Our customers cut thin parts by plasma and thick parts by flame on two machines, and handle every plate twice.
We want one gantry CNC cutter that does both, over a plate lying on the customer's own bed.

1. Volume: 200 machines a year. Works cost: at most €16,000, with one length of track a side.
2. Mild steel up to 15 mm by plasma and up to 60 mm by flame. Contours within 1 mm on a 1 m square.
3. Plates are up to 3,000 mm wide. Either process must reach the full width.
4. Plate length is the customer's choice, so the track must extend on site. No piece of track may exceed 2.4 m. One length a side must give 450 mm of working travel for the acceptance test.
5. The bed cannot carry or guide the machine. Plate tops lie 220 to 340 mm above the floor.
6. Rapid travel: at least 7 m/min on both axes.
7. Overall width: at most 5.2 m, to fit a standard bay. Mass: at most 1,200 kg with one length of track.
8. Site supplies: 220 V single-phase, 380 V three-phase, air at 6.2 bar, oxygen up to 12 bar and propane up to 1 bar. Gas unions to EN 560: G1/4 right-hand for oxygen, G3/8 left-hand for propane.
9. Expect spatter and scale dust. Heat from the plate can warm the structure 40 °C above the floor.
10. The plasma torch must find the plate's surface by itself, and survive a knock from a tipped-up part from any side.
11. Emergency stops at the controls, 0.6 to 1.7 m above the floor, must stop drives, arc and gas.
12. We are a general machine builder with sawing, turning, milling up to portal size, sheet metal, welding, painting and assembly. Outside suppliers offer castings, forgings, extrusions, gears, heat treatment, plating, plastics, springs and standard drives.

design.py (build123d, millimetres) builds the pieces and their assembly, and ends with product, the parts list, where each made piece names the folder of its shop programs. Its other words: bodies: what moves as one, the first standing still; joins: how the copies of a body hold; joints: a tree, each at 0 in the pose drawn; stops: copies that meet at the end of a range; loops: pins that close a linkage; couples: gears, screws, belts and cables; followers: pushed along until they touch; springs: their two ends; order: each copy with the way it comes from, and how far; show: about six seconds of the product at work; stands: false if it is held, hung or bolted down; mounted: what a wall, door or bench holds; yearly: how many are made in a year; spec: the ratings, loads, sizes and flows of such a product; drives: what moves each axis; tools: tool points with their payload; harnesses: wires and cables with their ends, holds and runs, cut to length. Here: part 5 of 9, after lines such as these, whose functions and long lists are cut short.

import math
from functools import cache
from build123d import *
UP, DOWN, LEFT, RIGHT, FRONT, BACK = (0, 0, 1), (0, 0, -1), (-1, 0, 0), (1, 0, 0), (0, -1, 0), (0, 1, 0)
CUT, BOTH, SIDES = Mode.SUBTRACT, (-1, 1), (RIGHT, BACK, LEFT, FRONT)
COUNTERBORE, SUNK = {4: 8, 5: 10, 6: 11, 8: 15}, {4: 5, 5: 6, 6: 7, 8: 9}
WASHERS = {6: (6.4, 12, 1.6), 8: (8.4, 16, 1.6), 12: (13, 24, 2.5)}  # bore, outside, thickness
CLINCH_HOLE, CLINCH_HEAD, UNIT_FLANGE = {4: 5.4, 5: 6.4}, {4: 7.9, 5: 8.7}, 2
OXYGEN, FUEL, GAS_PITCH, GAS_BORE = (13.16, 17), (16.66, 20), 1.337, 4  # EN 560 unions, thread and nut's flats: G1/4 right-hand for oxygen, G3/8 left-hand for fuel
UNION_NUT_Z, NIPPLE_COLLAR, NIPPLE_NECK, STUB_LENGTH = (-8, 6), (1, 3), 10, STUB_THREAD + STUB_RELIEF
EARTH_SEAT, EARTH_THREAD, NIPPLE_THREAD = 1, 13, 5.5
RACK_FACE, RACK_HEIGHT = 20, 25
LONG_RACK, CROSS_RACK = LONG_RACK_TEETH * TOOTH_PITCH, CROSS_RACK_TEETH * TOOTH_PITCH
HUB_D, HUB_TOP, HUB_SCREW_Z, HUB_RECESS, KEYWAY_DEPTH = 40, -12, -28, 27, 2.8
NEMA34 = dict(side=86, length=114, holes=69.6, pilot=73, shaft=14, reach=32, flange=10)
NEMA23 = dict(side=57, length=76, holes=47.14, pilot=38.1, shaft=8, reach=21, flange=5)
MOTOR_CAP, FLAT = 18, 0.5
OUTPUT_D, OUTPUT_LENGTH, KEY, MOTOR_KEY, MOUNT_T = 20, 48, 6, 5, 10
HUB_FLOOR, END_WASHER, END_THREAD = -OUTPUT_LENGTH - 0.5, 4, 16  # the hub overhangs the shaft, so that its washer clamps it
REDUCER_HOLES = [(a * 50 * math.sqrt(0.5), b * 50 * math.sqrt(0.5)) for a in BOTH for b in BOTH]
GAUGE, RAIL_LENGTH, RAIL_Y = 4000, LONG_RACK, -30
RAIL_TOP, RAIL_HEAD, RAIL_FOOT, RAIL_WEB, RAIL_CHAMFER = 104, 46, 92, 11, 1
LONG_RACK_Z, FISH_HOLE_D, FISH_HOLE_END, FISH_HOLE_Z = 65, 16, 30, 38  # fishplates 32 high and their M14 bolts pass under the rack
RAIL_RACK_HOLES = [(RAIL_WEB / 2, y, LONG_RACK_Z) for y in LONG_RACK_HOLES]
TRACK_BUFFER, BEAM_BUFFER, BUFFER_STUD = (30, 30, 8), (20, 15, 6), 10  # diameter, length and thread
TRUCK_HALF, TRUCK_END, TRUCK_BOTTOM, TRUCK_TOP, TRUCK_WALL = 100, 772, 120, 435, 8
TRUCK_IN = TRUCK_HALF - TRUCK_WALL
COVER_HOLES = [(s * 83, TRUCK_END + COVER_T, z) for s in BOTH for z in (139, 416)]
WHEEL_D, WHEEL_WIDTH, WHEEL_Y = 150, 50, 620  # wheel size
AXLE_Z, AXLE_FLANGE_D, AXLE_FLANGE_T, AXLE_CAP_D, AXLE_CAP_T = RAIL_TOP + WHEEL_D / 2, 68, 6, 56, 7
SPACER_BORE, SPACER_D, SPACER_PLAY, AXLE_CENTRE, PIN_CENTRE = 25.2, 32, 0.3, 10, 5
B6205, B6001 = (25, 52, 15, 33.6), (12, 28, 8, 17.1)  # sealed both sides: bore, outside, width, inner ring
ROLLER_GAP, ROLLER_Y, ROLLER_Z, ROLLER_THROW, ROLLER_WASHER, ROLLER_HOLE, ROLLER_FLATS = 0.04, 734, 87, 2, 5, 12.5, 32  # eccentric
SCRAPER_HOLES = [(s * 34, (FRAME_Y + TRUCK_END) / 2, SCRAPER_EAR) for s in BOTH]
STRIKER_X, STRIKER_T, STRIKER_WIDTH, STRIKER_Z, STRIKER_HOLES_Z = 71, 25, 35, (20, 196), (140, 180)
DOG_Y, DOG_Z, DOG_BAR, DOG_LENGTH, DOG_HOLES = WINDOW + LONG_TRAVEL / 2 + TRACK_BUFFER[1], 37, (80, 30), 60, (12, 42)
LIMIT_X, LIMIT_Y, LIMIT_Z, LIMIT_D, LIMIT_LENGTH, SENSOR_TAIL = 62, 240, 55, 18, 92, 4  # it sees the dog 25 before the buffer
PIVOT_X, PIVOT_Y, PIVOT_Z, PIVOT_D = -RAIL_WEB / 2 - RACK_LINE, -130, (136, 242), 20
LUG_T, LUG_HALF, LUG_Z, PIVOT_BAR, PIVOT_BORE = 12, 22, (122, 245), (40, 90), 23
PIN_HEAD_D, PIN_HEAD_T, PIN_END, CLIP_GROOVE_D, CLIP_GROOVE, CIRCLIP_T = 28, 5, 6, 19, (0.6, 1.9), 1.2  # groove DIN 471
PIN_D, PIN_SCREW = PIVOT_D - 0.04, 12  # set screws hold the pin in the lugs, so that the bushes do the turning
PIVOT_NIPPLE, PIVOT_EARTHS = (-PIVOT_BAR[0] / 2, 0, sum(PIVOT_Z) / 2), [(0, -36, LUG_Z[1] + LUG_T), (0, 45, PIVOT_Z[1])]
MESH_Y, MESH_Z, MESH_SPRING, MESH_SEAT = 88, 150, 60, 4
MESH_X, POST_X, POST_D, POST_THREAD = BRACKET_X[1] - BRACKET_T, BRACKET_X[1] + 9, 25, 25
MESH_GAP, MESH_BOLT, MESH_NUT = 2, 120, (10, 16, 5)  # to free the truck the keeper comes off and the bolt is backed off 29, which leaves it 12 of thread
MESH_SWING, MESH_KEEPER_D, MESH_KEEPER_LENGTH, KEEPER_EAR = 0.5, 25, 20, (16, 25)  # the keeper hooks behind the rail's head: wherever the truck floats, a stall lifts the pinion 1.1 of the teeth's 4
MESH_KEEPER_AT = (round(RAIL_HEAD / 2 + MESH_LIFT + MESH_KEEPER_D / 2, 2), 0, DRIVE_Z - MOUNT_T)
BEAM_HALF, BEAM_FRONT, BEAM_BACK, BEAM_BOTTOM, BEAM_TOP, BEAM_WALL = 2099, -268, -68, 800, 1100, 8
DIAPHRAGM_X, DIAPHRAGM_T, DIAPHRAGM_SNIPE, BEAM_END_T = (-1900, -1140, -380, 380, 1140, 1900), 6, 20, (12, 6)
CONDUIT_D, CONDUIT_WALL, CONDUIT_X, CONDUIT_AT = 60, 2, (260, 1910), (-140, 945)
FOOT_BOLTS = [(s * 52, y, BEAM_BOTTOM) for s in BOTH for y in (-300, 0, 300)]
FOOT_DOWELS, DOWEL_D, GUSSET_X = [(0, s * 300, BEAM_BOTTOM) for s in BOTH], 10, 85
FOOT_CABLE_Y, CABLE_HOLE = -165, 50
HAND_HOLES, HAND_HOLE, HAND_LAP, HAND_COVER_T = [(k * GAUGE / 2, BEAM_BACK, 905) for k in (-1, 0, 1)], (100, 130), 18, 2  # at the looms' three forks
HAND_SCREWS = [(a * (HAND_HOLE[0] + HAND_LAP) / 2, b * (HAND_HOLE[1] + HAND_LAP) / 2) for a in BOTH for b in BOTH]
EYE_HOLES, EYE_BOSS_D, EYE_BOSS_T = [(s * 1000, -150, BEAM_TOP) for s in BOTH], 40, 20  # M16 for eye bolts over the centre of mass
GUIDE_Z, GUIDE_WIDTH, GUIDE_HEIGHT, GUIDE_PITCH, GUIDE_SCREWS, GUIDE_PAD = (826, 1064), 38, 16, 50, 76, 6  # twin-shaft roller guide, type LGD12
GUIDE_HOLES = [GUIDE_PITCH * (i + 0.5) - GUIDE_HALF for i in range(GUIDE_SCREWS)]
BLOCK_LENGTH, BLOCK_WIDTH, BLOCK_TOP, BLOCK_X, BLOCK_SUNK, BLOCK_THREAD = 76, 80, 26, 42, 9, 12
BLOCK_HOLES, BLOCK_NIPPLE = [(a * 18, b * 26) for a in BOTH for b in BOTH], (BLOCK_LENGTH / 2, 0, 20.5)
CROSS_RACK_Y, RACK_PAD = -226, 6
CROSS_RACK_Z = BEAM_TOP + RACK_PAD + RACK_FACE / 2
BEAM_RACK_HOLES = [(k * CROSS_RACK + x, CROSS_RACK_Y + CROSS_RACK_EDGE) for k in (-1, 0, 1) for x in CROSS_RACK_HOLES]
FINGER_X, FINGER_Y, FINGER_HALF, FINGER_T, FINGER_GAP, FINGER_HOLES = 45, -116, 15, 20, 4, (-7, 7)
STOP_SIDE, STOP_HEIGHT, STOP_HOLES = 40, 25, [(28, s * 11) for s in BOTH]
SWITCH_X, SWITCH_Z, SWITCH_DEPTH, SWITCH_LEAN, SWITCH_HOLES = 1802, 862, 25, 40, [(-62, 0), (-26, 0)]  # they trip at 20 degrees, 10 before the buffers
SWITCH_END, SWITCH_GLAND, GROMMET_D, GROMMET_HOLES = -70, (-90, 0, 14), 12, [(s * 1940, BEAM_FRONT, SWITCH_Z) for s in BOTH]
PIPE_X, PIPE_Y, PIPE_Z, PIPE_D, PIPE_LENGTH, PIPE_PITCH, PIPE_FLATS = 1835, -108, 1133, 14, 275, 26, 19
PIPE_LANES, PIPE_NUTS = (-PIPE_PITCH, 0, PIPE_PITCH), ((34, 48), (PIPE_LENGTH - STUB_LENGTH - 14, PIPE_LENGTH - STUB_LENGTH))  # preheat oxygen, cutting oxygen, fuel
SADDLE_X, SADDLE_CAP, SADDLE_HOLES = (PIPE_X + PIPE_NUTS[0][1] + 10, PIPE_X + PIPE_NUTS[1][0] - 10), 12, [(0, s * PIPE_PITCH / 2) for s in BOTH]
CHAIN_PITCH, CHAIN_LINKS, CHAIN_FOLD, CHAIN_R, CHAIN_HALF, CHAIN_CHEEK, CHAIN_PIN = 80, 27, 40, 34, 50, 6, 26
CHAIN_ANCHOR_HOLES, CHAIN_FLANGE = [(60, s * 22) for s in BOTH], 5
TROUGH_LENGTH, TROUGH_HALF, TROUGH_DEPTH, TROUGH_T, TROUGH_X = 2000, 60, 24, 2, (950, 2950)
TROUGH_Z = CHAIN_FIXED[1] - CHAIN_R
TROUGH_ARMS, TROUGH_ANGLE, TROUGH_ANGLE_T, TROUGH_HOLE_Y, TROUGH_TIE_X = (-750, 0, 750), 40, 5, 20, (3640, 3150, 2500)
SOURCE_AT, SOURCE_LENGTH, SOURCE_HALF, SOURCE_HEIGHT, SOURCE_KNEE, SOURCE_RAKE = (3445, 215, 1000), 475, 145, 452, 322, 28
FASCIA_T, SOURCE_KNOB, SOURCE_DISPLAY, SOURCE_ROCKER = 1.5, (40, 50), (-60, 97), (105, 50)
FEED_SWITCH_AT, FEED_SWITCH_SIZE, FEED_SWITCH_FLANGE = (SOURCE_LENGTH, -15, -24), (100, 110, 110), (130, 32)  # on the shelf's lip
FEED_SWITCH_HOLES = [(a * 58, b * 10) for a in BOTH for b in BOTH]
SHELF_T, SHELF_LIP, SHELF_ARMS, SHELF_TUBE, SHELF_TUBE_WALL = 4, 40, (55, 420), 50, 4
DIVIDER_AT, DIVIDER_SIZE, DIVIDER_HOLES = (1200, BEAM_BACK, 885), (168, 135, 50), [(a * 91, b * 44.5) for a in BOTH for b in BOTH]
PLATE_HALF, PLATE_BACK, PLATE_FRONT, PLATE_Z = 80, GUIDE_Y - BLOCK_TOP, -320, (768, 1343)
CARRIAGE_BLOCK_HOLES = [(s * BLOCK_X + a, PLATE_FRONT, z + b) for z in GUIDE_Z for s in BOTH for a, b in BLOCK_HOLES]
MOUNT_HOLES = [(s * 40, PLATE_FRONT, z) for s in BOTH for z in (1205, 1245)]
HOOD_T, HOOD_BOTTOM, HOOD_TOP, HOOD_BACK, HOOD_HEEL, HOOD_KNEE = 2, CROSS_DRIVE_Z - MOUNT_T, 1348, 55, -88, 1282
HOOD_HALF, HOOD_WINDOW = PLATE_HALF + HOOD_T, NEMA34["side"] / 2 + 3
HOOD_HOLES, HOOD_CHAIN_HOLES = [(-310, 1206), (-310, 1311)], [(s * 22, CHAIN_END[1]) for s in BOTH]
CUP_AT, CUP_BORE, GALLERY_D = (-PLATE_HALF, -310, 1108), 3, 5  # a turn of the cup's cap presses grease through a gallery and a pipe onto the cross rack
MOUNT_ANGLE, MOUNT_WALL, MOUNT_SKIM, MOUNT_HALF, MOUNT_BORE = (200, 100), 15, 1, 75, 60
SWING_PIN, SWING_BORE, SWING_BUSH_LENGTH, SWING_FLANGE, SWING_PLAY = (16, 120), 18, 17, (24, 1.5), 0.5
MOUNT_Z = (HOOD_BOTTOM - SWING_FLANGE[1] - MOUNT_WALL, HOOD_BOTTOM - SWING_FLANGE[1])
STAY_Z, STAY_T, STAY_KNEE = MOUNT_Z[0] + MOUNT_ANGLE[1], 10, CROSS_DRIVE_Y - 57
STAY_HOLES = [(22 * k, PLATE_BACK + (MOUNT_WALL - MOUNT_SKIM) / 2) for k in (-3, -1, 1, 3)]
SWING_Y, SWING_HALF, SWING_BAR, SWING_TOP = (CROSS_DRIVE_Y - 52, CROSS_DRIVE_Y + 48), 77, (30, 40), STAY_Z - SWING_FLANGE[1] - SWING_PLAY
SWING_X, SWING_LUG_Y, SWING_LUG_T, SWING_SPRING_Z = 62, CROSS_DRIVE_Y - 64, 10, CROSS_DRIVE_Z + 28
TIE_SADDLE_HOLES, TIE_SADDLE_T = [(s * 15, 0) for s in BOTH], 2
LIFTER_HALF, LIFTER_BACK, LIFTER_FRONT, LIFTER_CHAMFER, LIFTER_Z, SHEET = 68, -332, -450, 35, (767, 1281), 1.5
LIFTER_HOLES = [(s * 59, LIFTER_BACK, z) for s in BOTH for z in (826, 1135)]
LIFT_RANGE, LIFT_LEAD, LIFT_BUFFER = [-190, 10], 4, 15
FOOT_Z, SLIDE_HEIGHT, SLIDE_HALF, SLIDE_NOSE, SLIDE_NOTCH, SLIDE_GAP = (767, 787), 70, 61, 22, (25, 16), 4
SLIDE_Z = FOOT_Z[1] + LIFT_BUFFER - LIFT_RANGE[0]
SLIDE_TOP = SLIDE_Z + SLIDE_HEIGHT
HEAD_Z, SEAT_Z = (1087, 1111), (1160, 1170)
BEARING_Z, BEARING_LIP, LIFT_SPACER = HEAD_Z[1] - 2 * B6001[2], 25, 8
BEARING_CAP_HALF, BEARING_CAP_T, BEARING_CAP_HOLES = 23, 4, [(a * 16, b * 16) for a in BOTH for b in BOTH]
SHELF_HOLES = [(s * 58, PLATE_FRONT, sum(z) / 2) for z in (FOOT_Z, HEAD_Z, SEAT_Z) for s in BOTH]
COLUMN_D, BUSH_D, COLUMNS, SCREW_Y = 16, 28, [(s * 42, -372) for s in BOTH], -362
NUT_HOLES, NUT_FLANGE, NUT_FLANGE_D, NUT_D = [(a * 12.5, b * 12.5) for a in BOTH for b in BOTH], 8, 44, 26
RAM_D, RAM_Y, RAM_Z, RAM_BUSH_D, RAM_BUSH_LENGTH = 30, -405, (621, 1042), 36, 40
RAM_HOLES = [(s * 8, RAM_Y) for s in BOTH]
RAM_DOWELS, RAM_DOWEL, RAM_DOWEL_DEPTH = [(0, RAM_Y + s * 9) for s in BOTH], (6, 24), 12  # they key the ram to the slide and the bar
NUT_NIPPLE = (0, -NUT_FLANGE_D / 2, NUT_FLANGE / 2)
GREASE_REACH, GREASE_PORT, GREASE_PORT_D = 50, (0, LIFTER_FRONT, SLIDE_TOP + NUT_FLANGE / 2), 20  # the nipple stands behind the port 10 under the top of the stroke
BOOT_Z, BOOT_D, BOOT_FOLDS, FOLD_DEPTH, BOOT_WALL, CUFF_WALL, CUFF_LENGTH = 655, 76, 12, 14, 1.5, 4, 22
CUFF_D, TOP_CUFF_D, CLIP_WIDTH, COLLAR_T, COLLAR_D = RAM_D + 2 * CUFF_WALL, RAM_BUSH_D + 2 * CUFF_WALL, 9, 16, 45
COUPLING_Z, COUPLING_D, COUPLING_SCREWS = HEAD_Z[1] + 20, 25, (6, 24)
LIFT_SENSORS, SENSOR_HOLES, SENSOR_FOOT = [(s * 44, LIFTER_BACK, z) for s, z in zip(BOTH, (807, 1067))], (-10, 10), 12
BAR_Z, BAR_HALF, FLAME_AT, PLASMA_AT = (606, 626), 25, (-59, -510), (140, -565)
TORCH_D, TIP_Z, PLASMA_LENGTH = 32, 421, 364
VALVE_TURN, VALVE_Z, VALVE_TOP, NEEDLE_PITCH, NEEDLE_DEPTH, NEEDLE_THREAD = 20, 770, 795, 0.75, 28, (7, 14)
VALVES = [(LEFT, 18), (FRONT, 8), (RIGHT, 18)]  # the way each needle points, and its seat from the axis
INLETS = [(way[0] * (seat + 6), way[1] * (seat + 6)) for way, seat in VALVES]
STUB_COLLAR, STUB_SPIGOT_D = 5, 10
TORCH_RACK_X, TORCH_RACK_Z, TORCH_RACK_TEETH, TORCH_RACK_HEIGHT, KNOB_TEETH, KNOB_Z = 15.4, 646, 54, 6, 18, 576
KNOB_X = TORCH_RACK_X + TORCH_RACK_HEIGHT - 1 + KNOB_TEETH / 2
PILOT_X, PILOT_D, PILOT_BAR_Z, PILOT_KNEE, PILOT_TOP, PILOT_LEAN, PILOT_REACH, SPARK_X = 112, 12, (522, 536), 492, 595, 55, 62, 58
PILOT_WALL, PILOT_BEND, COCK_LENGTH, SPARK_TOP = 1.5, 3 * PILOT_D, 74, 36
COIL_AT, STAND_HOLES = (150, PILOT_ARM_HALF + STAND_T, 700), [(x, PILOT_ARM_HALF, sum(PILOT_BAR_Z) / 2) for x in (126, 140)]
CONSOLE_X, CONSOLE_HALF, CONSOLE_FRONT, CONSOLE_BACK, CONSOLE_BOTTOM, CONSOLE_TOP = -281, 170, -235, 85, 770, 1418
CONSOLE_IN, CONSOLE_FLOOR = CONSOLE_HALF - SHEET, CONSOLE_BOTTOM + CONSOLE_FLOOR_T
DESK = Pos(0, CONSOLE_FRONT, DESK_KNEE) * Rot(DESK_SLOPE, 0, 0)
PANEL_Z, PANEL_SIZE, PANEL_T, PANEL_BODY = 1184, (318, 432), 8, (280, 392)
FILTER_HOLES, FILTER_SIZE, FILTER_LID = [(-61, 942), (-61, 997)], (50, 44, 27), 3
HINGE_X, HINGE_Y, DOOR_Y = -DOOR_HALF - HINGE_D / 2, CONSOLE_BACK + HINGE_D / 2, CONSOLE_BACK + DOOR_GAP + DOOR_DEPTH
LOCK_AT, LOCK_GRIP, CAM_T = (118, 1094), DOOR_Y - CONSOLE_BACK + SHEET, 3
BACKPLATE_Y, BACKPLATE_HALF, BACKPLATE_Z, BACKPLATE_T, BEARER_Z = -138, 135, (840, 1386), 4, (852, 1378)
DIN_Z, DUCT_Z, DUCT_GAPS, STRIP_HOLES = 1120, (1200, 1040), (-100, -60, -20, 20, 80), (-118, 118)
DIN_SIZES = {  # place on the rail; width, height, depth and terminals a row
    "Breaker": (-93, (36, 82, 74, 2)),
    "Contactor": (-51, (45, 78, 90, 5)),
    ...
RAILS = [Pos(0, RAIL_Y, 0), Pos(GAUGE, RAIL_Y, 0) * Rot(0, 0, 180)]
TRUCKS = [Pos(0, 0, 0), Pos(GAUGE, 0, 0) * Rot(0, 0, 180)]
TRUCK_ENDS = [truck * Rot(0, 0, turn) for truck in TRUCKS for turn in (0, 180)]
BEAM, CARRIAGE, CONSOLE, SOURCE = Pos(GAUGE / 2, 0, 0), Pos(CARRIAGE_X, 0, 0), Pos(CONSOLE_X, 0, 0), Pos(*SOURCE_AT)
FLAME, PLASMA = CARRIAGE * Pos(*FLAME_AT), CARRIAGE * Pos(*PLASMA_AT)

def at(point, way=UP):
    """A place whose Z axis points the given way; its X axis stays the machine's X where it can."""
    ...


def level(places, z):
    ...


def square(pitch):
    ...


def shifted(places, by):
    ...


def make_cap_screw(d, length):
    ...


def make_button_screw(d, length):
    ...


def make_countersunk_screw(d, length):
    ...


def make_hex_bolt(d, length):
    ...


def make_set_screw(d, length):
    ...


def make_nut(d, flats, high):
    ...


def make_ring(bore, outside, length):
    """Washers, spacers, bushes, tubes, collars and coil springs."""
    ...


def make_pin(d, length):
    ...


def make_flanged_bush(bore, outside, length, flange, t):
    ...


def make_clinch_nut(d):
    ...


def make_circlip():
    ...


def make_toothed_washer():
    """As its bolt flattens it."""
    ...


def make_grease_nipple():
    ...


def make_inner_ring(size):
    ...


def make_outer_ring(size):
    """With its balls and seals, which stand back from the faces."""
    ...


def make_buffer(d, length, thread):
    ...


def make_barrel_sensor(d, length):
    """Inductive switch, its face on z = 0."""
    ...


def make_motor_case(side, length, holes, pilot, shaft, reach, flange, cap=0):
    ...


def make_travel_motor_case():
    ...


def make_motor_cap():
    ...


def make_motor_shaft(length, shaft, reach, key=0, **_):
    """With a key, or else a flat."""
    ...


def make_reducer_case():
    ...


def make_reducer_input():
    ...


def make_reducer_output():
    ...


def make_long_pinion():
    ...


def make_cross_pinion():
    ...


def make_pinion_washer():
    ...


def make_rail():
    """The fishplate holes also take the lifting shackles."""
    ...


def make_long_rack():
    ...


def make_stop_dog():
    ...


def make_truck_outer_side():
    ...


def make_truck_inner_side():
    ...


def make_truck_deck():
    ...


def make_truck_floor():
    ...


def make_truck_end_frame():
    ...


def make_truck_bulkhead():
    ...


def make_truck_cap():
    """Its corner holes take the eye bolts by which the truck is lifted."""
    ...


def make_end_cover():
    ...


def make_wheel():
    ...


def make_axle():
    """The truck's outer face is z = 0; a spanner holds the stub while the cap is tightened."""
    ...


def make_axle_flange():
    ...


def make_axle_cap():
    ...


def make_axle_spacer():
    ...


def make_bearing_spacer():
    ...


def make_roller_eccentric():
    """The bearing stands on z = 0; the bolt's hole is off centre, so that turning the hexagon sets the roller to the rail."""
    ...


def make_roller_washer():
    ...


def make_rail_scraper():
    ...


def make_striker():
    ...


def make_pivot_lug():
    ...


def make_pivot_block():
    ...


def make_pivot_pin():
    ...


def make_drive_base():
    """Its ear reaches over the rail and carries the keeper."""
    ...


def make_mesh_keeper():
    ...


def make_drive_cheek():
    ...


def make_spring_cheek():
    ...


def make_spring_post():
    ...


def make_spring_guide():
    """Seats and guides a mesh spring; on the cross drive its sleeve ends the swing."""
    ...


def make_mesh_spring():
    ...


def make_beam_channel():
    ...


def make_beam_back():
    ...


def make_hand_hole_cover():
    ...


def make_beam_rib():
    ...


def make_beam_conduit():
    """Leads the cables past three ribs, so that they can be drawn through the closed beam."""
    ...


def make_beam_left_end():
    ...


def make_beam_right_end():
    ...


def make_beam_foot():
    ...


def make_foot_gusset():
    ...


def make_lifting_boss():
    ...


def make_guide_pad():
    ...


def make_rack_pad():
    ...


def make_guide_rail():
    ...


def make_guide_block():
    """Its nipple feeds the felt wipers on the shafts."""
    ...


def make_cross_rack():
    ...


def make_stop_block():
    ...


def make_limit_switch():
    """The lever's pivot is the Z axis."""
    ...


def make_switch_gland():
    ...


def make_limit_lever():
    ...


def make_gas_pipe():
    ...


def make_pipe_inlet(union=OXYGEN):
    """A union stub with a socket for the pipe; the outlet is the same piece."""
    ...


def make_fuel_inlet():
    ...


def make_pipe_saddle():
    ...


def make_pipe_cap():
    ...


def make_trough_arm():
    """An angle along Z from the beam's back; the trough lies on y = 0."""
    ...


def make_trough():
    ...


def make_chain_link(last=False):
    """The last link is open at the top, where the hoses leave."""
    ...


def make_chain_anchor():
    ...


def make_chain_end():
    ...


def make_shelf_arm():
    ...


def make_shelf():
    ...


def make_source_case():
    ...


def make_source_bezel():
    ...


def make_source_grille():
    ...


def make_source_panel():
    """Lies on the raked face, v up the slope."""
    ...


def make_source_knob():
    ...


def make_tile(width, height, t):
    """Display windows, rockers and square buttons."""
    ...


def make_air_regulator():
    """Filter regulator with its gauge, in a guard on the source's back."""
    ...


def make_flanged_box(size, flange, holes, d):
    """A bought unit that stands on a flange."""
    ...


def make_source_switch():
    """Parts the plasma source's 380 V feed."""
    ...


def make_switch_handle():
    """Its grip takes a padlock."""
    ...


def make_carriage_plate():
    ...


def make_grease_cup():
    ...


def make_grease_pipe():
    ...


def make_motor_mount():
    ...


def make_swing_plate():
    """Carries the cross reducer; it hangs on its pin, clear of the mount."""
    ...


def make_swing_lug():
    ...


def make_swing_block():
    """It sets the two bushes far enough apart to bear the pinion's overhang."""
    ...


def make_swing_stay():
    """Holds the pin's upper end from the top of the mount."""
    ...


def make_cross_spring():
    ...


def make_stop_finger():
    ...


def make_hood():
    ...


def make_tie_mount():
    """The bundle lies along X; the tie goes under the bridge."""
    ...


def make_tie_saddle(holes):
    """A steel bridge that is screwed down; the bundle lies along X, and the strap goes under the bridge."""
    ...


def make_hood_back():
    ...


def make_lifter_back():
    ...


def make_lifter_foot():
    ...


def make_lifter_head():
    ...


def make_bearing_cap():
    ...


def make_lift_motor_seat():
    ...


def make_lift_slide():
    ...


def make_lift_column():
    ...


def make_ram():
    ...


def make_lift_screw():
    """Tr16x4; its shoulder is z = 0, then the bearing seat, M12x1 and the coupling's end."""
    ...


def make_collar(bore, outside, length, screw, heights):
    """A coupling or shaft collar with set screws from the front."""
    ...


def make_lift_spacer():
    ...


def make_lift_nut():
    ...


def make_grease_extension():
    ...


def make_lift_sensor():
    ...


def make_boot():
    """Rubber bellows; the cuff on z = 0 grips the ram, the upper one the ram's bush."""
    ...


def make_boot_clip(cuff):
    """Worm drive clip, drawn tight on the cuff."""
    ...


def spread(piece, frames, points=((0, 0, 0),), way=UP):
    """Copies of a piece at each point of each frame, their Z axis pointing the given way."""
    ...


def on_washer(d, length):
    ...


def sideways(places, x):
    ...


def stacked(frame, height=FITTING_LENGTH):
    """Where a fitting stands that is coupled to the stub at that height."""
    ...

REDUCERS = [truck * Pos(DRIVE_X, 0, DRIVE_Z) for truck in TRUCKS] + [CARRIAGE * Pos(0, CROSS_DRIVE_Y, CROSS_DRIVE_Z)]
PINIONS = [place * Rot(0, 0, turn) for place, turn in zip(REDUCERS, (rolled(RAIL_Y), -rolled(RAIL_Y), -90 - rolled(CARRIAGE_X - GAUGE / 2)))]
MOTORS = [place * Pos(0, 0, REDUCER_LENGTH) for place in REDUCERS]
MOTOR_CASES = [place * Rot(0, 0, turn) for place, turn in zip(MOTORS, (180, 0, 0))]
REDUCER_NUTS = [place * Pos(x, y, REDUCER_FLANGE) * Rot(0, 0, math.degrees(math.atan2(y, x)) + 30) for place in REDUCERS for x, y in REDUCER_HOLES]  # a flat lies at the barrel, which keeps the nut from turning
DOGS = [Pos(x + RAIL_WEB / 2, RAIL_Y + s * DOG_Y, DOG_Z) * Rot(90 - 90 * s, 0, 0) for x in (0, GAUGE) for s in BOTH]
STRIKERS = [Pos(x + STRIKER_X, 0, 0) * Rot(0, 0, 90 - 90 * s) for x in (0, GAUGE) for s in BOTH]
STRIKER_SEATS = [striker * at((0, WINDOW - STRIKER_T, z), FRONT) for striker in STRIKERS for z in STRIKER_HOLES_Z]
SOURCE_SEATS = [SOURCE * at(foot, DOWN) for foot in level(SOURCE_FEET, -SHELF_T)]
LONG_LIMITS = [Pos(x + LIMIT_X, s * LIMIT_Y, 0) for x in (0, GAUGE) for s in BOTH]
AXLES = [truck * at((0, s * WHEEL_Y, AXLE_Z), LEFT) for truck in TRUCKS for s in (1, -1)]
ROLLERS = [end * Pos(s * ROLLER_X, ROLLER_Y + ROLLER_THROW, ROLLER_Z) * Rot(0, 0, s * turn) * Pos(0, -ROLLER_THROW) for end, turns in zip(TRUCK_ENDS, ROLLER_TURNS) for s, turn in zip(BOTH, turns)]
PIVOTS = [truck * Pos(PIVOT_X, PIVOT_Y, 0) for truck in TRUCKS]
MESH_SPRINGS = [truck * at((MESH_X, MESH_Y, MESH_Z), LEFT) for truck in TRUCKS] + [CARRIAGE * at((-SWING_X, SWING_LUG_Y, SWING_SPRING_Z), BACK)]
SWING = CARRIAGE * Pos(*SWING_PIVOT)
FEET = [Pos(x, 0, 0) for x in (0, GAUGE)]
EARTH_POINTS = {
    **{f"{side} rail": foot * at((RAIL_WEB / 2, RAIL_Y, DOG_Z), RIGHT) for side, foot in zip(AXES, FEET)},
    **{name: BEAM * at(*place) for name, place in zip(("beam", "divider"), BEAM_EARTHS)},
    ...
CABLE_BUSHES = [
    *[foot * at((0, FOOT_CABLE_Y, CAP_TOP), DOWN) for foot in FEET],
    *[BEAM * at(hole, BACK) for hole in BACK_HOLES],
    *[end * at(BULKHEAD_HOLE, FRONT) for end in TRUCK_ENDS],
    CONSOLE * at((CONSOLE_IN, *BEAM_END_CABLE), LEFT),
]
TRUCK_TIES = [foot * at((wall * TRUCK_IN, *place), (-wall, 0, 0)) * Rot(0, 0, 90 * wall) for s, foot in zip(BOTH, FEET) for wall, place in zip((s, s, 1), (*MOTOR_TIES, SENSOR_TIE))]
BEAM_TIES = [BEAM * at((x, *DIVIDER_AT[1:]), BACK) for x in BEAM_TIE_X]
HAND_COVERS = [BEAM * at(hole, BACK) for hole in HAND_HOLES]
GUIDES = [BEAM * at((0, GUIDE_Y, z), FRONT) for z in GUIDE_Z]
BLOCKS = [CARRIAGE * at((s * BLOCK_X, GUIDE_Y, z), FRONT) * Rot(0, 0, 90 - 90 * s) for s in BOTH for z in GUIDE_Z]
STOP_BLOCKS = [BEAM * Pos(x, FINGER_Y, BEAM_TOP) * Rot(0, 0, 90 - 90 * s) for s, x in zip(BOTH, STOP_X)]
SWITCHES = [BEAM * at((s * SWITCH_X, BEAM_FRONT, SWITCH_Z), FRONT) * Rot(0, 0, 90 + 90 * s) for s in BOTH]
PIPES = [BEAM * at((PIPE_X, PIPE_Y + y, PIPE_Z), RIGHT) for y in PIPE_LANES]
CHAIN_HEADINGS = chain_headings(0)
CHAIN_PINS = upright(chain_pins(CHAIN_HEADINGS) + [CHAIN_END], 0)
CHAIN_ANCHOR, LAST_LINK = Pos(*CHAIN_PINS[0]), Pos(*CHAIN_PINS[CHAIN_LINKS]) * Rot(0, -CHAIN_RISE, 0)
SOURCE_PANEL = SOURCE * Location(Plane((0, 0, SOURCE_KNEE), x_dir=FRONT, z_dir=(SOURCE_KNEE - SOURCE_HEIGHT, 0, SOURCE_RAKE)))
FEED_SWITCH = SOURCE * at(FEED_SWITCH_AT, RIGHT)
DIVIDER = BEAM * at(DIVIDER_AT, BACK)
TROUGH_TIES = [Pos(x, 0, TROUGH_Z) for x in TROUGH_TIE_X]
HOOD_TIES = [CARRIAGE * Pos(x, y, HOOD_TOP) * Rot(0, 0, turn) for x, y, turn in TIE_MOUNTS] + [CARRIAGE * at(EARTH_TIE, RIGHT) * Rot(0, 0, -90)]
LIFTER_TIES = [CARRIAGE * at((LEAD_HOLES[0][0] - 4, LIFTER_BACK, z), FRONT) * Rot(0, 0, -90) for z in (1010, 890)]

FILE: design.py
LIFT_AXIS, RAM_AXIS = CARRIAGE * Pos(0, SCREW_Y, 0), CARRIAGE * Pos(0, RAM_Y, 0)
KNOB = FLAME * at((KNOB_X, 0, KNOB_Z), FRONT) * Rot(0, 0, 180 - math.degrees((TORCH_RACK_Z - KNOB_Z) / (KNOB_TEETH / 2)))
VALVE_BODY = FLAME * Rot(0, 0, VALVE_TURN)
NEEDLES = [VALVE_BODY * at((0, 0, VALVE_Z), way) * Pos(0, 0, seat + NEEDLE_PITCH) for way, seat in VALVES]
TORCH_STUBS = [VALVE_BODY * Pos(x, y, VALVE_TOP) * Rot(0, 0, turn) for (x, y), turn in zip(INLETS, (60, -90, -30))]
ARRESTORS = [stacked(stub, STUB_COLLAR + STUB_LENGTH) for stub in TORCH_STUBS]
RISER = stacked(ARRESTORS[1])
PILOT, SPARK, IGNITER = FLAME * Pos(PILOT_X, 0, 0), FLAME * Pos(SPARK_X, 0, PILOT_BAR_Z[0]), FLAME * at(COIL_AT, BACK) * Rot(0, 0, 90)
SOLENOIDS = [stacked(ARRESTORS[0]), stacked(RISER), stacked(ARRESTORS[2]), stacked(PILOT, PILOT_TOP + COCK_LENGTH)]
TEE, PILOT_ARRESTOR = stacked(SOLENOIDS[2]), stacked(SOLENOIDS[3])
HOSE_TAILS = [stacked(frame) for frame in (*SOLENOIDS[:2], TEE, PILOT_ARRESTOR)]
PIPE_OUTLETS = [pipe * at((0, 0, PIPE_NUTS[0][1] + PIPE_NUTS[1][0]), DOWN) for pipe in PIPES]
PIPE_TAILS = [stacked(outlet, PIPE_LENGTH) for outlet in PIPE_OUTLETS]

GAS_FITTINGS = {  # its swivel nut, its union and its places
    "Flashback arrestor": ("Arrestor nut", OXYGEN, ARRESTORS[:2]),
    "Riser": ("Riser nut", OXYGEN, [RISER]),
    "Solenoid valve": ("Solenoid nut", OXYGEN, SOLENOIDS[:2]),
    "Hose tail": ("Hose nut", OXYGEN, HOSE_TAILS[:2] + PIPE_TAILS[:2]),
    "Fuel flashback arrestor": ("Fuel arrestor nut", FUEL, [ARRESTORS[2], PILOT_ARRESTOR]),
    "Fuel solenoid valve": ("Fuel solenoid nut", FUEL, SOLENOIDS[2:]),
    "Fuel tee": ("Fuel tee nut", FUEL, [TEE]),
    "Fuel hose tail": ("Fuel hose nut", FUEL, [HOSE_TAILS[2], PIPE_TAILS[2]]),
    "Pilot hose tail": ("Pilot hose nut", FUEL, HOSE_TAILS[3:]),
}
PLASMA_TIP = PLASMA * Pos(0, 0, TIP_Z)
DESK_TOP = CONSOLE * DESK * Pos(0, 0, SHEET)
PANEL = CONSOLE * at((0, CONSOLE_FRONT, PANEL_Z), FRONT)
DIN_RAIL = CONSOLE * at((0, BACKPLATE_Y, DIN_Z), BACK)
ON_RAIL = {name: DIN_RAIL * Pos(x, 0) for name, (x, _) in DIN_SIZES.items()}
LOCK = CONSOLE * at((LOCK_AT[0], DOOR_Y, LOCK_AT[1]), BACK)
UNLATCHED = LOCK * Rot(0, 0, 90)
FILTER = CONSOLE * at((-CONSOLE_IN, FILTER_HOLES[0][0], (FILTER_HOLES[0][1] + FILTER_HOLES[1][1]) / 2), RIGHT)
FILTER_SPAN = [(0, s * (FILTER_HOLES[1][1] - FILTER_HOLES[0][1]) / 2) for s in BOTH]

if __name__ == "__main__":
    wheel_seats, washer = [(0, 0, WHEEL_WIDTH / 2 - B6205[2]), (0, 0, -WHEEL_WIDTH / 2)], make_ring(*WASHERS[8])
    pivot_bush, chain_pin, link, lever = make_flanged_bush(PIVOT_D, PIVOT_BORE + 0.04, 20, 30, 2), make_pin(CHAIN_PIN, 13), make_chain_link(), make_limit_lever()
    swing_bush = make_flanged_bush(SWING_PIN[0] + 0.04, SWING_BORE + 0.04, SWING_BUSH_LENGTH - SWING_FLANGE[1], *SWING_FLANGE)
    assembly = Compound(children=[
        *spread(make_rail(), RAILS),  # Rail
        *spread(make_long_rack(), [rail * Rot(0, 0, 180) for rail in RAILS], [(RAIL_WEB / 2, 0, LONG_RACK_Z)]),  # Long rack
        *spread(make_cap_screw(8, 20), RAILS, RAIL_RACK_HOLES, RIGHT),  # Long rack screw
        *spread(make_stop_dog(), DOGS),  # Stop dog
        *spread(make_cap_screw(8, 20), DOGS, [(-RAIL_WEB, y, 0) for y in DOG_HOLES], LEFT),  # Dog screw
        *spread(make_buffer(*TRACK_BUFFER), DOGS, [(STRIKER_X - RAIL_WEB / 2, 0, 0)], FRONT),  # Track buffer
        *spread(make_truck_outer_side(), TRUCKS),  # Truck outer side
        *spread(make_truck_inner_side(), TRUCKS),  # Truck inner side
        *spread(make_truck_deck(), TRUCK_ENDS),  # Truck deck
        *spread(make_truck_floor(), TRUCK_ENDS),  # Truck floor
        *spread(make_truck_end_frame(), TRUCK_ENDS),  # Truck end frame
        *spread(make_truck_bulkhead(), TRUCK_ENDS),  # Truck bulkhead
        *spread(make_truck_cap(), TRUCKS),  # Truck cap
        *spread(make_pivot_lug(), PIVOTS, [(0, 0, z) for z in LUG_Z]),  # Pivot lug
        *spread(make_spring_post(), TRUCKS, [(TRUCK_IN, MESH_Y, MESH_Z)], LEFT),  # Spring post
        *spread(make_end_cover(), TRUCK_ENDS),  # End cover
        *spread(make_button_screw(6, 12), TRUCK_ENDS, COVER_HOLES, BACK),  # End cover screw
        *spread(make_wheel(), AXLES),  # Wheel
        *spread(make_inner_ring(B6205), AXLES, wheel_seats),  # Wheel bearing inner ring
        *spread(make_outer_ring(B6205), AXLES, wheel_seats),  # Wheel bearing outer ring
        *spread(make_bearing_spacer(), AXLES, [(0, 0, B6205[2] - WHEEL_WIDTH / 2)]),  # Bearing spacer
        *spread(make_axle_spacer(), AXLES, [(0, 0, WHEEL_WIDTH / 2), (0, 0, SPACER_PLAY - TRUCK_IN)]),  # Axle spacer
        *spread(make_axle(), AXLES, [(0, 0, TRUCK_HALF)]),  # Axle
        *spread(make_axle_flange(), AXLES, [(0, 0, TRUCK_HALF)]),  # Axle flange
        *spread(make_axle_cap(), AXLES, [(0, 0, -TRUCK_HALF)], DOWN),  # Axle cap
        *spread(make_countersunk_screw(8, 20), AXLES, [(0, 0, -TRUCK_HALF - AXLE_CAP_T)], DOWN),  # Axle screw
        *spread(make_roller_eccentric(), ROLLERS),  # Roller eccentric
        *spread(make_inner_ring(B6205), ROLLERS),  # Side roller inner ring
        *spread(make_outer_ring(B6205), ROLLERS),  # Side roller outer ring
        *spread(make_roller_washer(), ROLLERS, [(0, ROLLER_THROW, 0)], DOWN),  # Roller washer
        *spread(make_hex_bolt(12, 50), ROLLERS, [(0, ROLLER_THROW, -ROLLER_WASHER)], DOWN),  # Roller bolt
        *spread(make_rail_scraper(), TRUCK_ENDS),  # Rail scraper
        *spread(make_cap_screw(4, 16), TRUCK_ENDS, SCRAPER_HOLES, DOWN),  # Scraper screw
        *spread(make_striker(), STRIKERS),  # Striker
        *spread(washer, STRIKER_SEATS),  # Striker washer
        *spread(on_washer(8, 35), STRIKER_SEATS),  # Striker bolt
        *spread(make_barrel_sensor(LIMIT_D, LIMIT_LENGTH), LONG_LIMITS, [(0, 0, LIMIT_Z)]),  # Long limit sensor
        *spread(make_nut(LIMIT_D, 24, 4), LONG_LIMITS, [(0, 0, TRUCK_BOTTOM)], DOWN),  # Long limit nut
        *spread(make_drive_base(), TRUCKS),  # Drive base
        *spread(make_drive_cheek(), TRUCKS),  # Drive cheek
        *spread(make_spring_cheek(), TRUCKS),  # Spring cheek
        *spread(make_pivot_block(), PIVOTS),  # Pivot block
        *[pivot * at((0, 0, z), way) * pivot_bush for pivot in PIVOTS for z, way in zip(PIVOT_Z, (DOWN, UP))],  # Pivot bush
        *spread(make_pivot_pin(), PIVOTS, [(0, 0, LUG_Z[1] + LUG_T)]),  # Pivot pin
        *spread(make_circlip(), PIVOTS, [(0, 0, LUG_Z[0] - CLIP_GROOVE[0] - CIRCLIP_T)]),  # Pivot circlip
        *spread(make_set_screw(6, PIN_SCREW), PIVOTS, [(-PIN_D / 2 - PIN_SCREW, 0, z + LUG_T / 2) for z in LUG_Z], LEFT),  # Pivot set screw
        *spread(make_grease_nipple(), PIVOTS, [PIVOT_NIPPLE], LEFT),  # Grease nipple
        *spread(make_mesh_keeper(), TRUCKS, [MESH_KEEPER_AT], DOWN),  # Mesh keeper
        *spread(make_hex_bolt(10, 30), TRUCKS, shifted([MESH_KEEPER_AT], (0, 0, -MESH_KEEPER_LENGTH)), DOWN),  # Keeper bolt
        *spread(make_mesh_spring(), MESH_SPRINGS[:2]),  # Mesh spring
        MESH_SPRINGS[2] * make_cross_spring(),  # Cross spring-1
        *spread(make_spring_guide(), MESH_SPRINGS, [(0, 0, MESH_SPRING)]),  # Spring guide
        *spread(make_hex_bolt(10, MESH_BOLT), MESH_SPRINGS, [(0, 0, MESH_SPRING + MESH_SEAT)]),  # Mesh bolt
        *spread(make_nut(*MESH_NUT), TRUCKS, [(POST_X, MESH_Y, MESH_Z)], LEFT),  # Mesh lock nut
        *spread(make_reducer_case(), REDUCERS),  # Reducer case
        *spread(make_reducer_input(), REDUCERS),  # Reducer input
        *spread(make_reducer_output(), PINIONS),  # Reducer output
        *spread(make_countersunk_screw(6, 30), REDUCERS, level(REDUCER_HOLES, -MOUNT_T), DOWN),  # Reducer screw
        *spread(make_nut(6, 10, 5.2), REDUCER_NUTS),  # Reducer nut
        *spread(make_travel_motor_case(), MOTOR_CASES),  # Travel motor case
        *spread(make_motor_cap(), MOTORS),  # Travel motor end bell
        *spread(make_motor_shaft(**NEMA34, key=MOTOR_KEY), MOTORS),  # Travel motor shaft
        *spread(make_cap_screw(5, 20), MOTORS, level(square(NEMA34["holes"]), NEMA34["flange"])),  # Travel motor screw
        *spread(make_long_pinion(), PINIONS[:2]),  # Long pinion
        PINIONS[2] * make_cross_pinion(),  # Cross pinion-1
        *spread(make_set_screw(6, 10), PINIONS, [(-HUB_D / 2, 0, HUB_SCREW_Z)], LEFT),  # Pinion set screw
        *spread(make_pinion_washer(), PINIONS, [(0, 0, HUB_FLOOR)], DOWN),  # Pinion washer
        *spread(make_cap_screw(6, 16), PINIONS, [(0, 0, HUB_FLOOR - END_WASHER)], DOWN),  # Pinion screw
        BEAM * make_beam_channel(),  # Beam channel-1
        BEAM * make_beam_back(),  # Beam back-1
        *spread(make_hand_hole_cover(), HAND_COVERS),  # Hand hole cover
        *spread(make_button_screw(4, 8), HAND_COVERS, level(HAND_SCREWS, HAND_COVER_T)),  # Hand hole screw
        *spread(make_beam_rib(), [BEAM], [(x, 0, 0) for x in DIAPHRAGM_X]),  # Beam rib
        *spread(make_beam_conduit(), [BEAM * at((s * CONDUIT_X[0], *CONDUIT_AT), (s, 0, 0)) for s in BOTH]),  # Beam conduit
        BEAM * Pos(-BEAM_HALF, 0, 0) * make_beam_left_end(),  # Beam left end-1
        BEAM * Pos(BEAM_HALF, 0, 0) * make_beam_right_end(),  # Beam right end-1
        *spread(make_beam_foot(), FEET),  # Beam foot
        *spread(make_foot_gusset(), [Pos(x + s * GUSSET_X, BEAM_BACK, BEAM_BOTTOM) for x in (0, GAUGE) for s in BOTH]),  # Foot gusset
        *spread(make_ring(*WASHERS[12]), FEET, FOOT_BOLTS),  # Foot washer
        *spread(on_washer(12, 30), FEET, FOOT_BOLTS),  # Foot bolt
        *spread(make_pin(DOWEL_D, 24), FEET, FOOT_DOWELS, DOWN),  # Foot dowel
        *spread(make_lifting_boss(), [BEAM * Pos(0, 0, -BEAM_WALL)], EYE_HOLES, DOWN),  # Lifting boss
        *spread(make_flanged_bush(CABLE_HOLE - 4, CABLE_HOLE + 0.08, 20, CABLE_HOLE + 8, 2), CABLE_BUSHES),  # Cable bush
        *spread(make_flanged_bush(GROMMET_D - 4, GROMMET_D + 0.08, BEAM_WALL, GROMMET_D + 5, 1.5), [BEAM], GROMMET_HOLES, FRONT),  # Grommet
        *spread(make_toothed_washer(), EARTH_POINTS.values()),  # Earth washer
        *spread(make_hex_bolt(6, 12), EARTH_POINTS.values(), [(0, 0, EARTH_SEAT)]),  # Earth bolt
        *spread(make_guide_pad(), GUIDES),  # Guide pad
        BEAM * make_rack_pad(),  # Rack pad-1
        *spread(make_guide_rail(), GUIDES),  # Guide rail
        *spread(make_cap_screw(6, 20), GUIDES, [(x, 0, GUIDE_HEIGHT - SUNK[6]) for x in GUIDE_HOLES]),  # Guide screw
        *spread(make_cross_rack(), [BEAM * Pos(k * CROSS_RACK, CROSS_RACK_Y, CROSS_RACK_Z) * Rot(0, 0, 90) for k in (-1, 0, 1)]),  # Cross rack
        *spread(make_cap_screw(6, 25), [BEAM], level(BEAM_RACK_HOLES, CROSS_RACK_Z + RACK_FACE / 2 - SUNK[6])),  # Cross rack screw
        *spread(make_stop_block(), STOP_BLOCKS),  # Stop block
        *spread(make_cap_screw(6, 25), STOP_BLOCKS, level(STOP_HOLES, STOP_HEIGHT - SUNK[6])),  # Stop block screw
        *spread(make_buffer(*BEAM_BUFFER), STOP_BLOCKS, [(0, 0, STOP_HEIGHT / 2)], LEFT),  # Beam buffer
        *spread(make_limit_switch(), SWITCHES),  # Limit switch
        *spread(make_switch_gland(), SWITCHES, [(SWITCH_END, *SWITCH_GLAND[1:])], LEFT),  # Limit gland
        *[switch * Rot(0, 0, -s * SWITCH_LEAN) * lever for s, switch in zip(BOTH, SWITCHES)],  # Limit lever
        *spread(make_button_screw(4, 25), SWITCHES, level(SWITCH_HOLES, SWITCH_DEPTH - SUNK[4])),  # Limit switch screw
        *spread(make_pipe_saddle(), [BEAM], [(x, PIPE_Y, PIPE_Z) for x in SADDLE_X]),  # Pipe saddle
        *spread(make_gas_pipe(), PIPES),  # Gas pipe
        *spread(make_pipe_inlet(), PIPE_OUTLETS[:2]),  # Pipe outlet
        *spread(make_pipe_inlet(), PIPES[:2]),  # Pipe inlet
        PIPE_OUTLETS[2] * make_fuel_inlet(),  # Fuel outlet-1
        PIPES[2] * make_fuel_inlet(),  # Fuel inlet-1
        *spread(make_pipe_cap(), [BEAM], [(x, PIPE_Y, PIPE_Z) for x in SADDLE_X]),  # Pipe cap
        *spread(make_cap_screw(5, 55), [BEAM * Pos(x, PIPE_Y, PIPE_Z) for x in SADDLE_X], level(SADDLE_HOLES, SADDLE_CAP)),  # Pipe screw
        *spread(make_trough_arm(), [Pos(x + u, 0, 0) for x in TROUGH_X for u in TROUGH_ARMS], [(-TROUGH_ANGLE / 2, BEAM_BACK, TROUGH_Z - TROUGH_T)], BACK),  # Trough arm
        *spread(make_trough(), [Pos(x, 0, 0) for x in TROUGH_X]),  # Trough
        *spread(make_button_screw(5, 8), [Pos(x + u, s * TROUGH_HOLE_Y, TROUGH_Z) for x in TROUGH_X for u in TROUGH_ARMS for s in BOTH]),  # Trough screw
        *spread(make_tie_mount(), TROUGH_TIES),  # Trough tie mount
        *spread(make_tie_mount(), TRUCK_TIES),  # Truck tie mount
        *spread(make_tie_mount(), BEAM_TIES),  # Beam tie mount
        CHAIN_ANCHOR * make_chain_anchor(),  # Chain anchor-1
        Pos(*CHAIN_PINS[-1]) * make_chain_end(),  # Chain end-1
        LAST_LINK * make_chain_link(last=True),  # Chain last link-1
        *[Pos(*pin) * Rot(0, -heading, 0) * link for pin, heading in zip(CHAIN_PINS, CHAIN_HEADINGS)],  # Chain link
        *[Pos(*pin) * at((0, s * (CHAIN_HALF - 2 * CHAIN_CHEEK), 0), (0, s, 0)) * chain_pin for pin in CHAIN_PINS for s in BOTH],  # Chain pin
        *spread(make_button_screw(5, 16), [CHAIN_ANCHOR], level(CHAIN_ANCHOR_HOLES, CHAIN_FLANGE - CHAIN_R)),  # Chain screw
        *spread(make_button_screw(5, 12), [CARRIAGE], sideways(HOOD_CHAIN_HOLES, -HOOD_HALF - CHAIN_FLANGE), LEFT),  # Chain end screw
        *spread(make_nut(5, 8, 4.7), [CHAIN_ANCHOR], level(CHAIN_ANCHOR_HOLES, -CHAIN_R - TROUGH_T), DOWN),  # Chain nut
        *spread(make_clinch_nut(5), [CARRIAGE], sideways(HOOD_CHAIN_HOLES, -PLATE_HALF), RIGHT),  # Hood nut
        *spread(make_shelf_arm(), [SOURCE], [(x, 0, 0) for x in SHELF_ARMS]),  # Shelf arm
        SOURCE * make_shelf(),  # Shelf-1
        SOURCE * make_source_case(),  # Source case-1
        SOURCE * make_source_bezel(),  # Source bezel-1
        *spread(make_source_grille(), [SOURCE], [(0, s * 63, 0) for s in BOTH]),  # Source grille
        SOURCE_PANEL * make_source_panel(),  # Source panel-1
        SOURCE_PANEL * Pos(*SOURCE_KNOB, FASCIA_T) * make_source_knob(),  # Source knob-1
        SOURCE_PANEL * Pos(*SOURCE_DISPLAY, FASCIA_T) * make_tile(62, 26, 1),  # Source display-1
        SOURCE_PANEL * Pos(*SOURCE_ROCKER, FASCIA_T) * make_tile(18, 28, 5),  # Source rocker-1
        SOURCE * Pos(SOURCE_LENGTH, 0, 0) * make_air_regulator(),  # Air regulator-1
        FEED_SWITCH * make_source_switch(),  # Source switch-1
        FEED_SWITCH * Pos(0, 0, FEED_SWITCH_SIZE[2]) * make_switch_handle(),  # Source switch handle-1
        *spread(make_button_screw(4, 6), [FEED_SWITCH], level(FEED_SWITCH_HOLES, UNIT_FLANGE)),  # Source switch screw
        *spread(washer, SOURCE_SEATS),  # Source washer
        *spread(on_washer(8, 16), SOURCE_SEATS),  # Source bolt
        DIVIDER * make_flanged_box(DIVIDER_SIZE, (192, DIVIDER_SIZE[1]), DIVIDER_HOLES, 4.2),  # Voltage divider-1
        *spread(make_button_screw(4, 8), [DIVIDER], level(DIVIDER_HOLES, UNIT_FLANGE)),  # Divider screw
        *spread(make_guide_block(), BLOCKS),  # Guide block
        *spread(make_grease_nipple(), BLOCKS, [BLOCK_NIPPLE], RIGHT),  # Block nipple
        CARRIAGE * make_carriage_plate(),  # Carriage plate-1
        *spread(make_cap_screw(6, 20), [CARRIAGE * Pos(0, BLOCK_SUNK, 0)], CARRIAGE_BLOCK_HOLES, FRONT),  # Block screw
        CARRIAGE * at(CUP_AT, LEFT) * make_grease_cup(),  # Grease cup-1
        CARRIAGE * make_grease_pipe(),  # Grease pipe-1
        CARRIAGE * make_motor_mount(),  # Motor mount-1
        CARRIAGE * make_swing_plate(),  # Swing plate-1
        CARRIAGE * Pos(-SWING_X, SWING_LUG_Y, 0) * make_swing_lug(),  # Swing lug-1
        SWING * make_swing_block(),  # Swing block-1
        *[SWING * at((0, 0, z), way) * swing_bush for z, way in ((HOOD_BOTTOM, DOWN), (SWING_TOP, UP))],  # Swing bush
        SWING * Pos(0, 0, (MOUNT_Z[0] + STAY_Z + STAY_T - SWING_PIN[1]) / 2) * make_pin(*SWING_PIN),  # Swing pin-1
        SWING * at((0, SWING_PIN[0] / 2 + 12, STAY_Z + STAY_T / 2), BACK) * make_set_screw(5, 12),  # Swing set screw-1
        CARRIAGE * make_swing_stay(),  # Swing stay-1
        *spread(make_cap_screw(6, 25), [CARRIAGE], level(STAY_HOLES, STAY_Z + STAY_T)),  # Stay screw
        CARRIAGE * at((-SWING_X, PLATE_BACK - MOUNT_SKIM + MOUNT_WALL, SWING_SPRING_Z), BACK) * make_nut(*MESH_NUT),  # Mesh lock nut-3
        *spread(make_nut(*MESH_NUT), MESH_SPRINGS[2:], [(0, 0, -SWING_LUG_T - k * MESH_NUT[2]) for k in (0, 1)], DOWN),  # Mesh stop nut
        *spread(make_cap_screw(8, 25), [CARRIAGE * Pos(0, SUNK[8], 0)], MOUNT_HOLES, FRONT),  # Mount screw
        CARRIAGE * Pos(FINGER_X, FINGER_Y, 0) * make_stop_finger(),  # Stop finger-1
        *spread(make_cap_screw(6, 25), [CARRIAGE], [(FINGER_X + x, FINGER_Y, MOUNT_Z[1]) for x in FINGER_HOLES]),  # Finger screw
        CARRIAGE * make_hood(),  # Hood-1
        CARRIAGE * make_hood_back(),  # Hood back-1
        *spread(make_tie_saddle(TIE_SADDLE_HOLES), HOOD_TIES[:3]),  # Hose saddle
        *spread(make_clinch_nut(4), HOOD_TIES[:3], level(TIE_SADDLE_HOLES, -HOOD_T), DOWN),  # Saddle nut
        *spread(make_button_screw(4, 6), HOOD_TIES[:3], level(TIE_SADDLE_HOLES, TIE_SADDLE_T)),  # Saddle screw
        HOOD_TIES[3] * make_tie_mount(),  # Tie mount-1
        *spread(make_button_screw(5, 12), [CARRIAGE * at(hole, (s, 0, 0)) for s in BOTH for hole in sideways(HOOD_HOLES, s * HOOD_HALF)]),  # Hood screw
        CARRIAGE * make_lifter_back(),  # Lifter back-1
        *spread(make_cap_screw(8, 30), [CARRIAGE], LIFTER_HOLES, FRONT),  # Lifter screw
        CARRIAGE * make_lifter_foot(),  # Lifter foot-1
        CARRIAGE * make_lifter_head(),  # Lifter head-1
        CARRIAGE * make_lift_motor_seat(),  # Lift motor seat-1

        *spread(make_cap_screw(5, 20), [CARRIAGE * Pos(0, -SUNK[5], 0)], SHELF_HOLES, BACK),  # Lifter plate screw
        *spread(make_lift_column(), [CARRIAGE], level(COLUMNS, FOOT_Z[0])),  # Lift column
        *spread(make_set_screw(6, 16), [CARRIAGE * at((x + s * 24, y, sum(zs) / 2), (s, 0, 0)) for s, (x, y) in zip(BOTH, COLUMNS) for zs in (FOOT_Z, HEAD_Z)]),  # Column set screw
        *spread(make_ring(COLUMN_D - 0.4, BUSH_D, LIFT_BUFFER), [CARRIAGE], level(COLUMNS, FOOT_Z[1]) + level(COLUMNS, HEAD_Z[0] - LIFT_BUFFER)),  # Lift buffer
        CARRIAGE * make_lift_slide(),  # Lift slide-1
        *spread(make_ring(COLUMN_D + 0.04, BUSH_D, SLIDE_HEIGHT), [CARRIAGE], level(COLUMNS, SLIDE_Z)),  # Ball bush
        LIFT_AXIS * Pos(0, 0, BEARING_Z) * make_lift_screw(),  # Lead screw-1
        LIFT_AXIS * Pos(0, 0, SLIDE_TOP) * make_lift_nut(),  # Lead nut-1
        *spread(make_cap_screw(4, 16), [LIFT_AXIS], level(NUT_HOLES, SLIDE_TOP + NUT_FLANGE)),  # Lead nut screw
        LIFT_AXIS * Pos(0, 0, SLIDE_TOP) * at(NUT_NIPPLE, FRONT) * make_grease_extension(),  # Grease extension-1
        LIFT_AXIS * Pos(0, -GREASE_REACH, SLIDE_TOP) * at(NUT_NIPPLE, FRONT) * make_grease_nipple(),  # Grease nipple-3
        *spread(make_inner_ring(B6001), [LIFT_AXIS], [(0, 0, BEARING_Z), (0, 0, BEARING_Z + B6001[2])]),  # Lift bearing inner ring
        *spread(make_outer_ring(B6001), [LIFT_AXIS], [(0, 0, BEARING_Z), (0, 0, BEARING_Z + B6001[2])]),  # Lift bearing outer ring
        LIFT_AXIS * Pos(0, 0, HEAD_Z[1] + LIFT_SPACER) * make_nut(12, 18, 6),  # Lift lock nut-1
        LIFT_AXIS * Pos(0, 0, HEAD_Z[1]) * make_lift_spacer(),  # Lift spacer-1
        LIFT_AXIS * Pos(0, 0, HEAD_Z[1]) * make_bearing_cap(),  # Bearing cap-1
        *spread(make_button_screw(4, 12), [LIFT_AXIS], level(BEARING_CAP_HOLES, HEAD_Z[1] + BEARING_CAP_T)),  # Bearing cap screw
        LIFT_AXIS * Pos(0, 0, COUPLING_Z) * make_collar(NEMA23["shaft"], COUPLING_D, sum(COUPLING_SCREWS), 4, COUPLING_SCREWS),  # Coupling-1
        *spread(make_set_screw(4, 8), [LIFT_AXIS], [(0, FLAT - NEMA23["shaft"] / 2 - 8, COUPLING_Z + z) for z in COUPLING_SCREWS], FRONT),  # Coupling set screw
        LIFT_AXIS * Pos(0, 0, SEAT_Z[1]) * make_motor_case(**NEMA23),  # Lift motor case-1
        LIFT_AXIS * Pos(0, 0, SEAT_Z[1]) * make_motor_shaft(**NEMA23),  # Lift motor shaft-1
        *spread(make_cap_screw(4, 12), [LIFT_AXIS], level(square(NEMA23["holes"]), SEAT_Z[1] + NEMA23["flange"])),  # Lift motor screw
        *spread(make_lift_sensor(), [CARRIAGE], LIFT_SENSORS, FRONT),  # Lift sensor
        *spread(make_cap_screw(3, 20), [CARRIAGE * Pos(u, -SENSOR_FOOT, 0) for u in SENSOR_HOLES], LIFT_SENSORS, FRONT),  # Lift sensor screw
        *spread(make_tie_mount(), LIFTER_TIES),  # Lifter tie mount
        RAM_AXIS * make_ram(),  # Ram-1
        *[CARRIAGE * at((*place, z), way) * Pos(0, 0, -RAM_DOWEL_DEPTH) * make_pin(*RAM_DOWEL) for z, way in zip(RAM_Z, (DOWN, UP)) for place in RAM_DOWELS],  # Ram dowel
        RAM_AXIS * at((0, 0, FOOT_Z[1]), DOWN) * make_ring(RAM_D + 0.04, RAM_BUSH_D + 0.05, RAM_BUSH_LENGTH),  # Ram bush-1
        *spread(make_cap_screw(6, 25), [CARRIAGE], level(RAM_HOLES, SLIDE_TOP - SUNK[6])),  # Ram screw
        *spread(make_cap_screw(6, 20), [CARRIAGE], level(RAM_HOLES, BAR_Z[0] + SUNK[6]), DOWN),  # Torch bar screw
        RAM_AXIS * Pos(0, 0, BOOT_Z) * make_boot(),  # Ram bellows-1
        RAM_AXIS * Pos(0, 0, BOOT_Z) * make_boot_clip(CUFF_D),  # Bellows clip-1
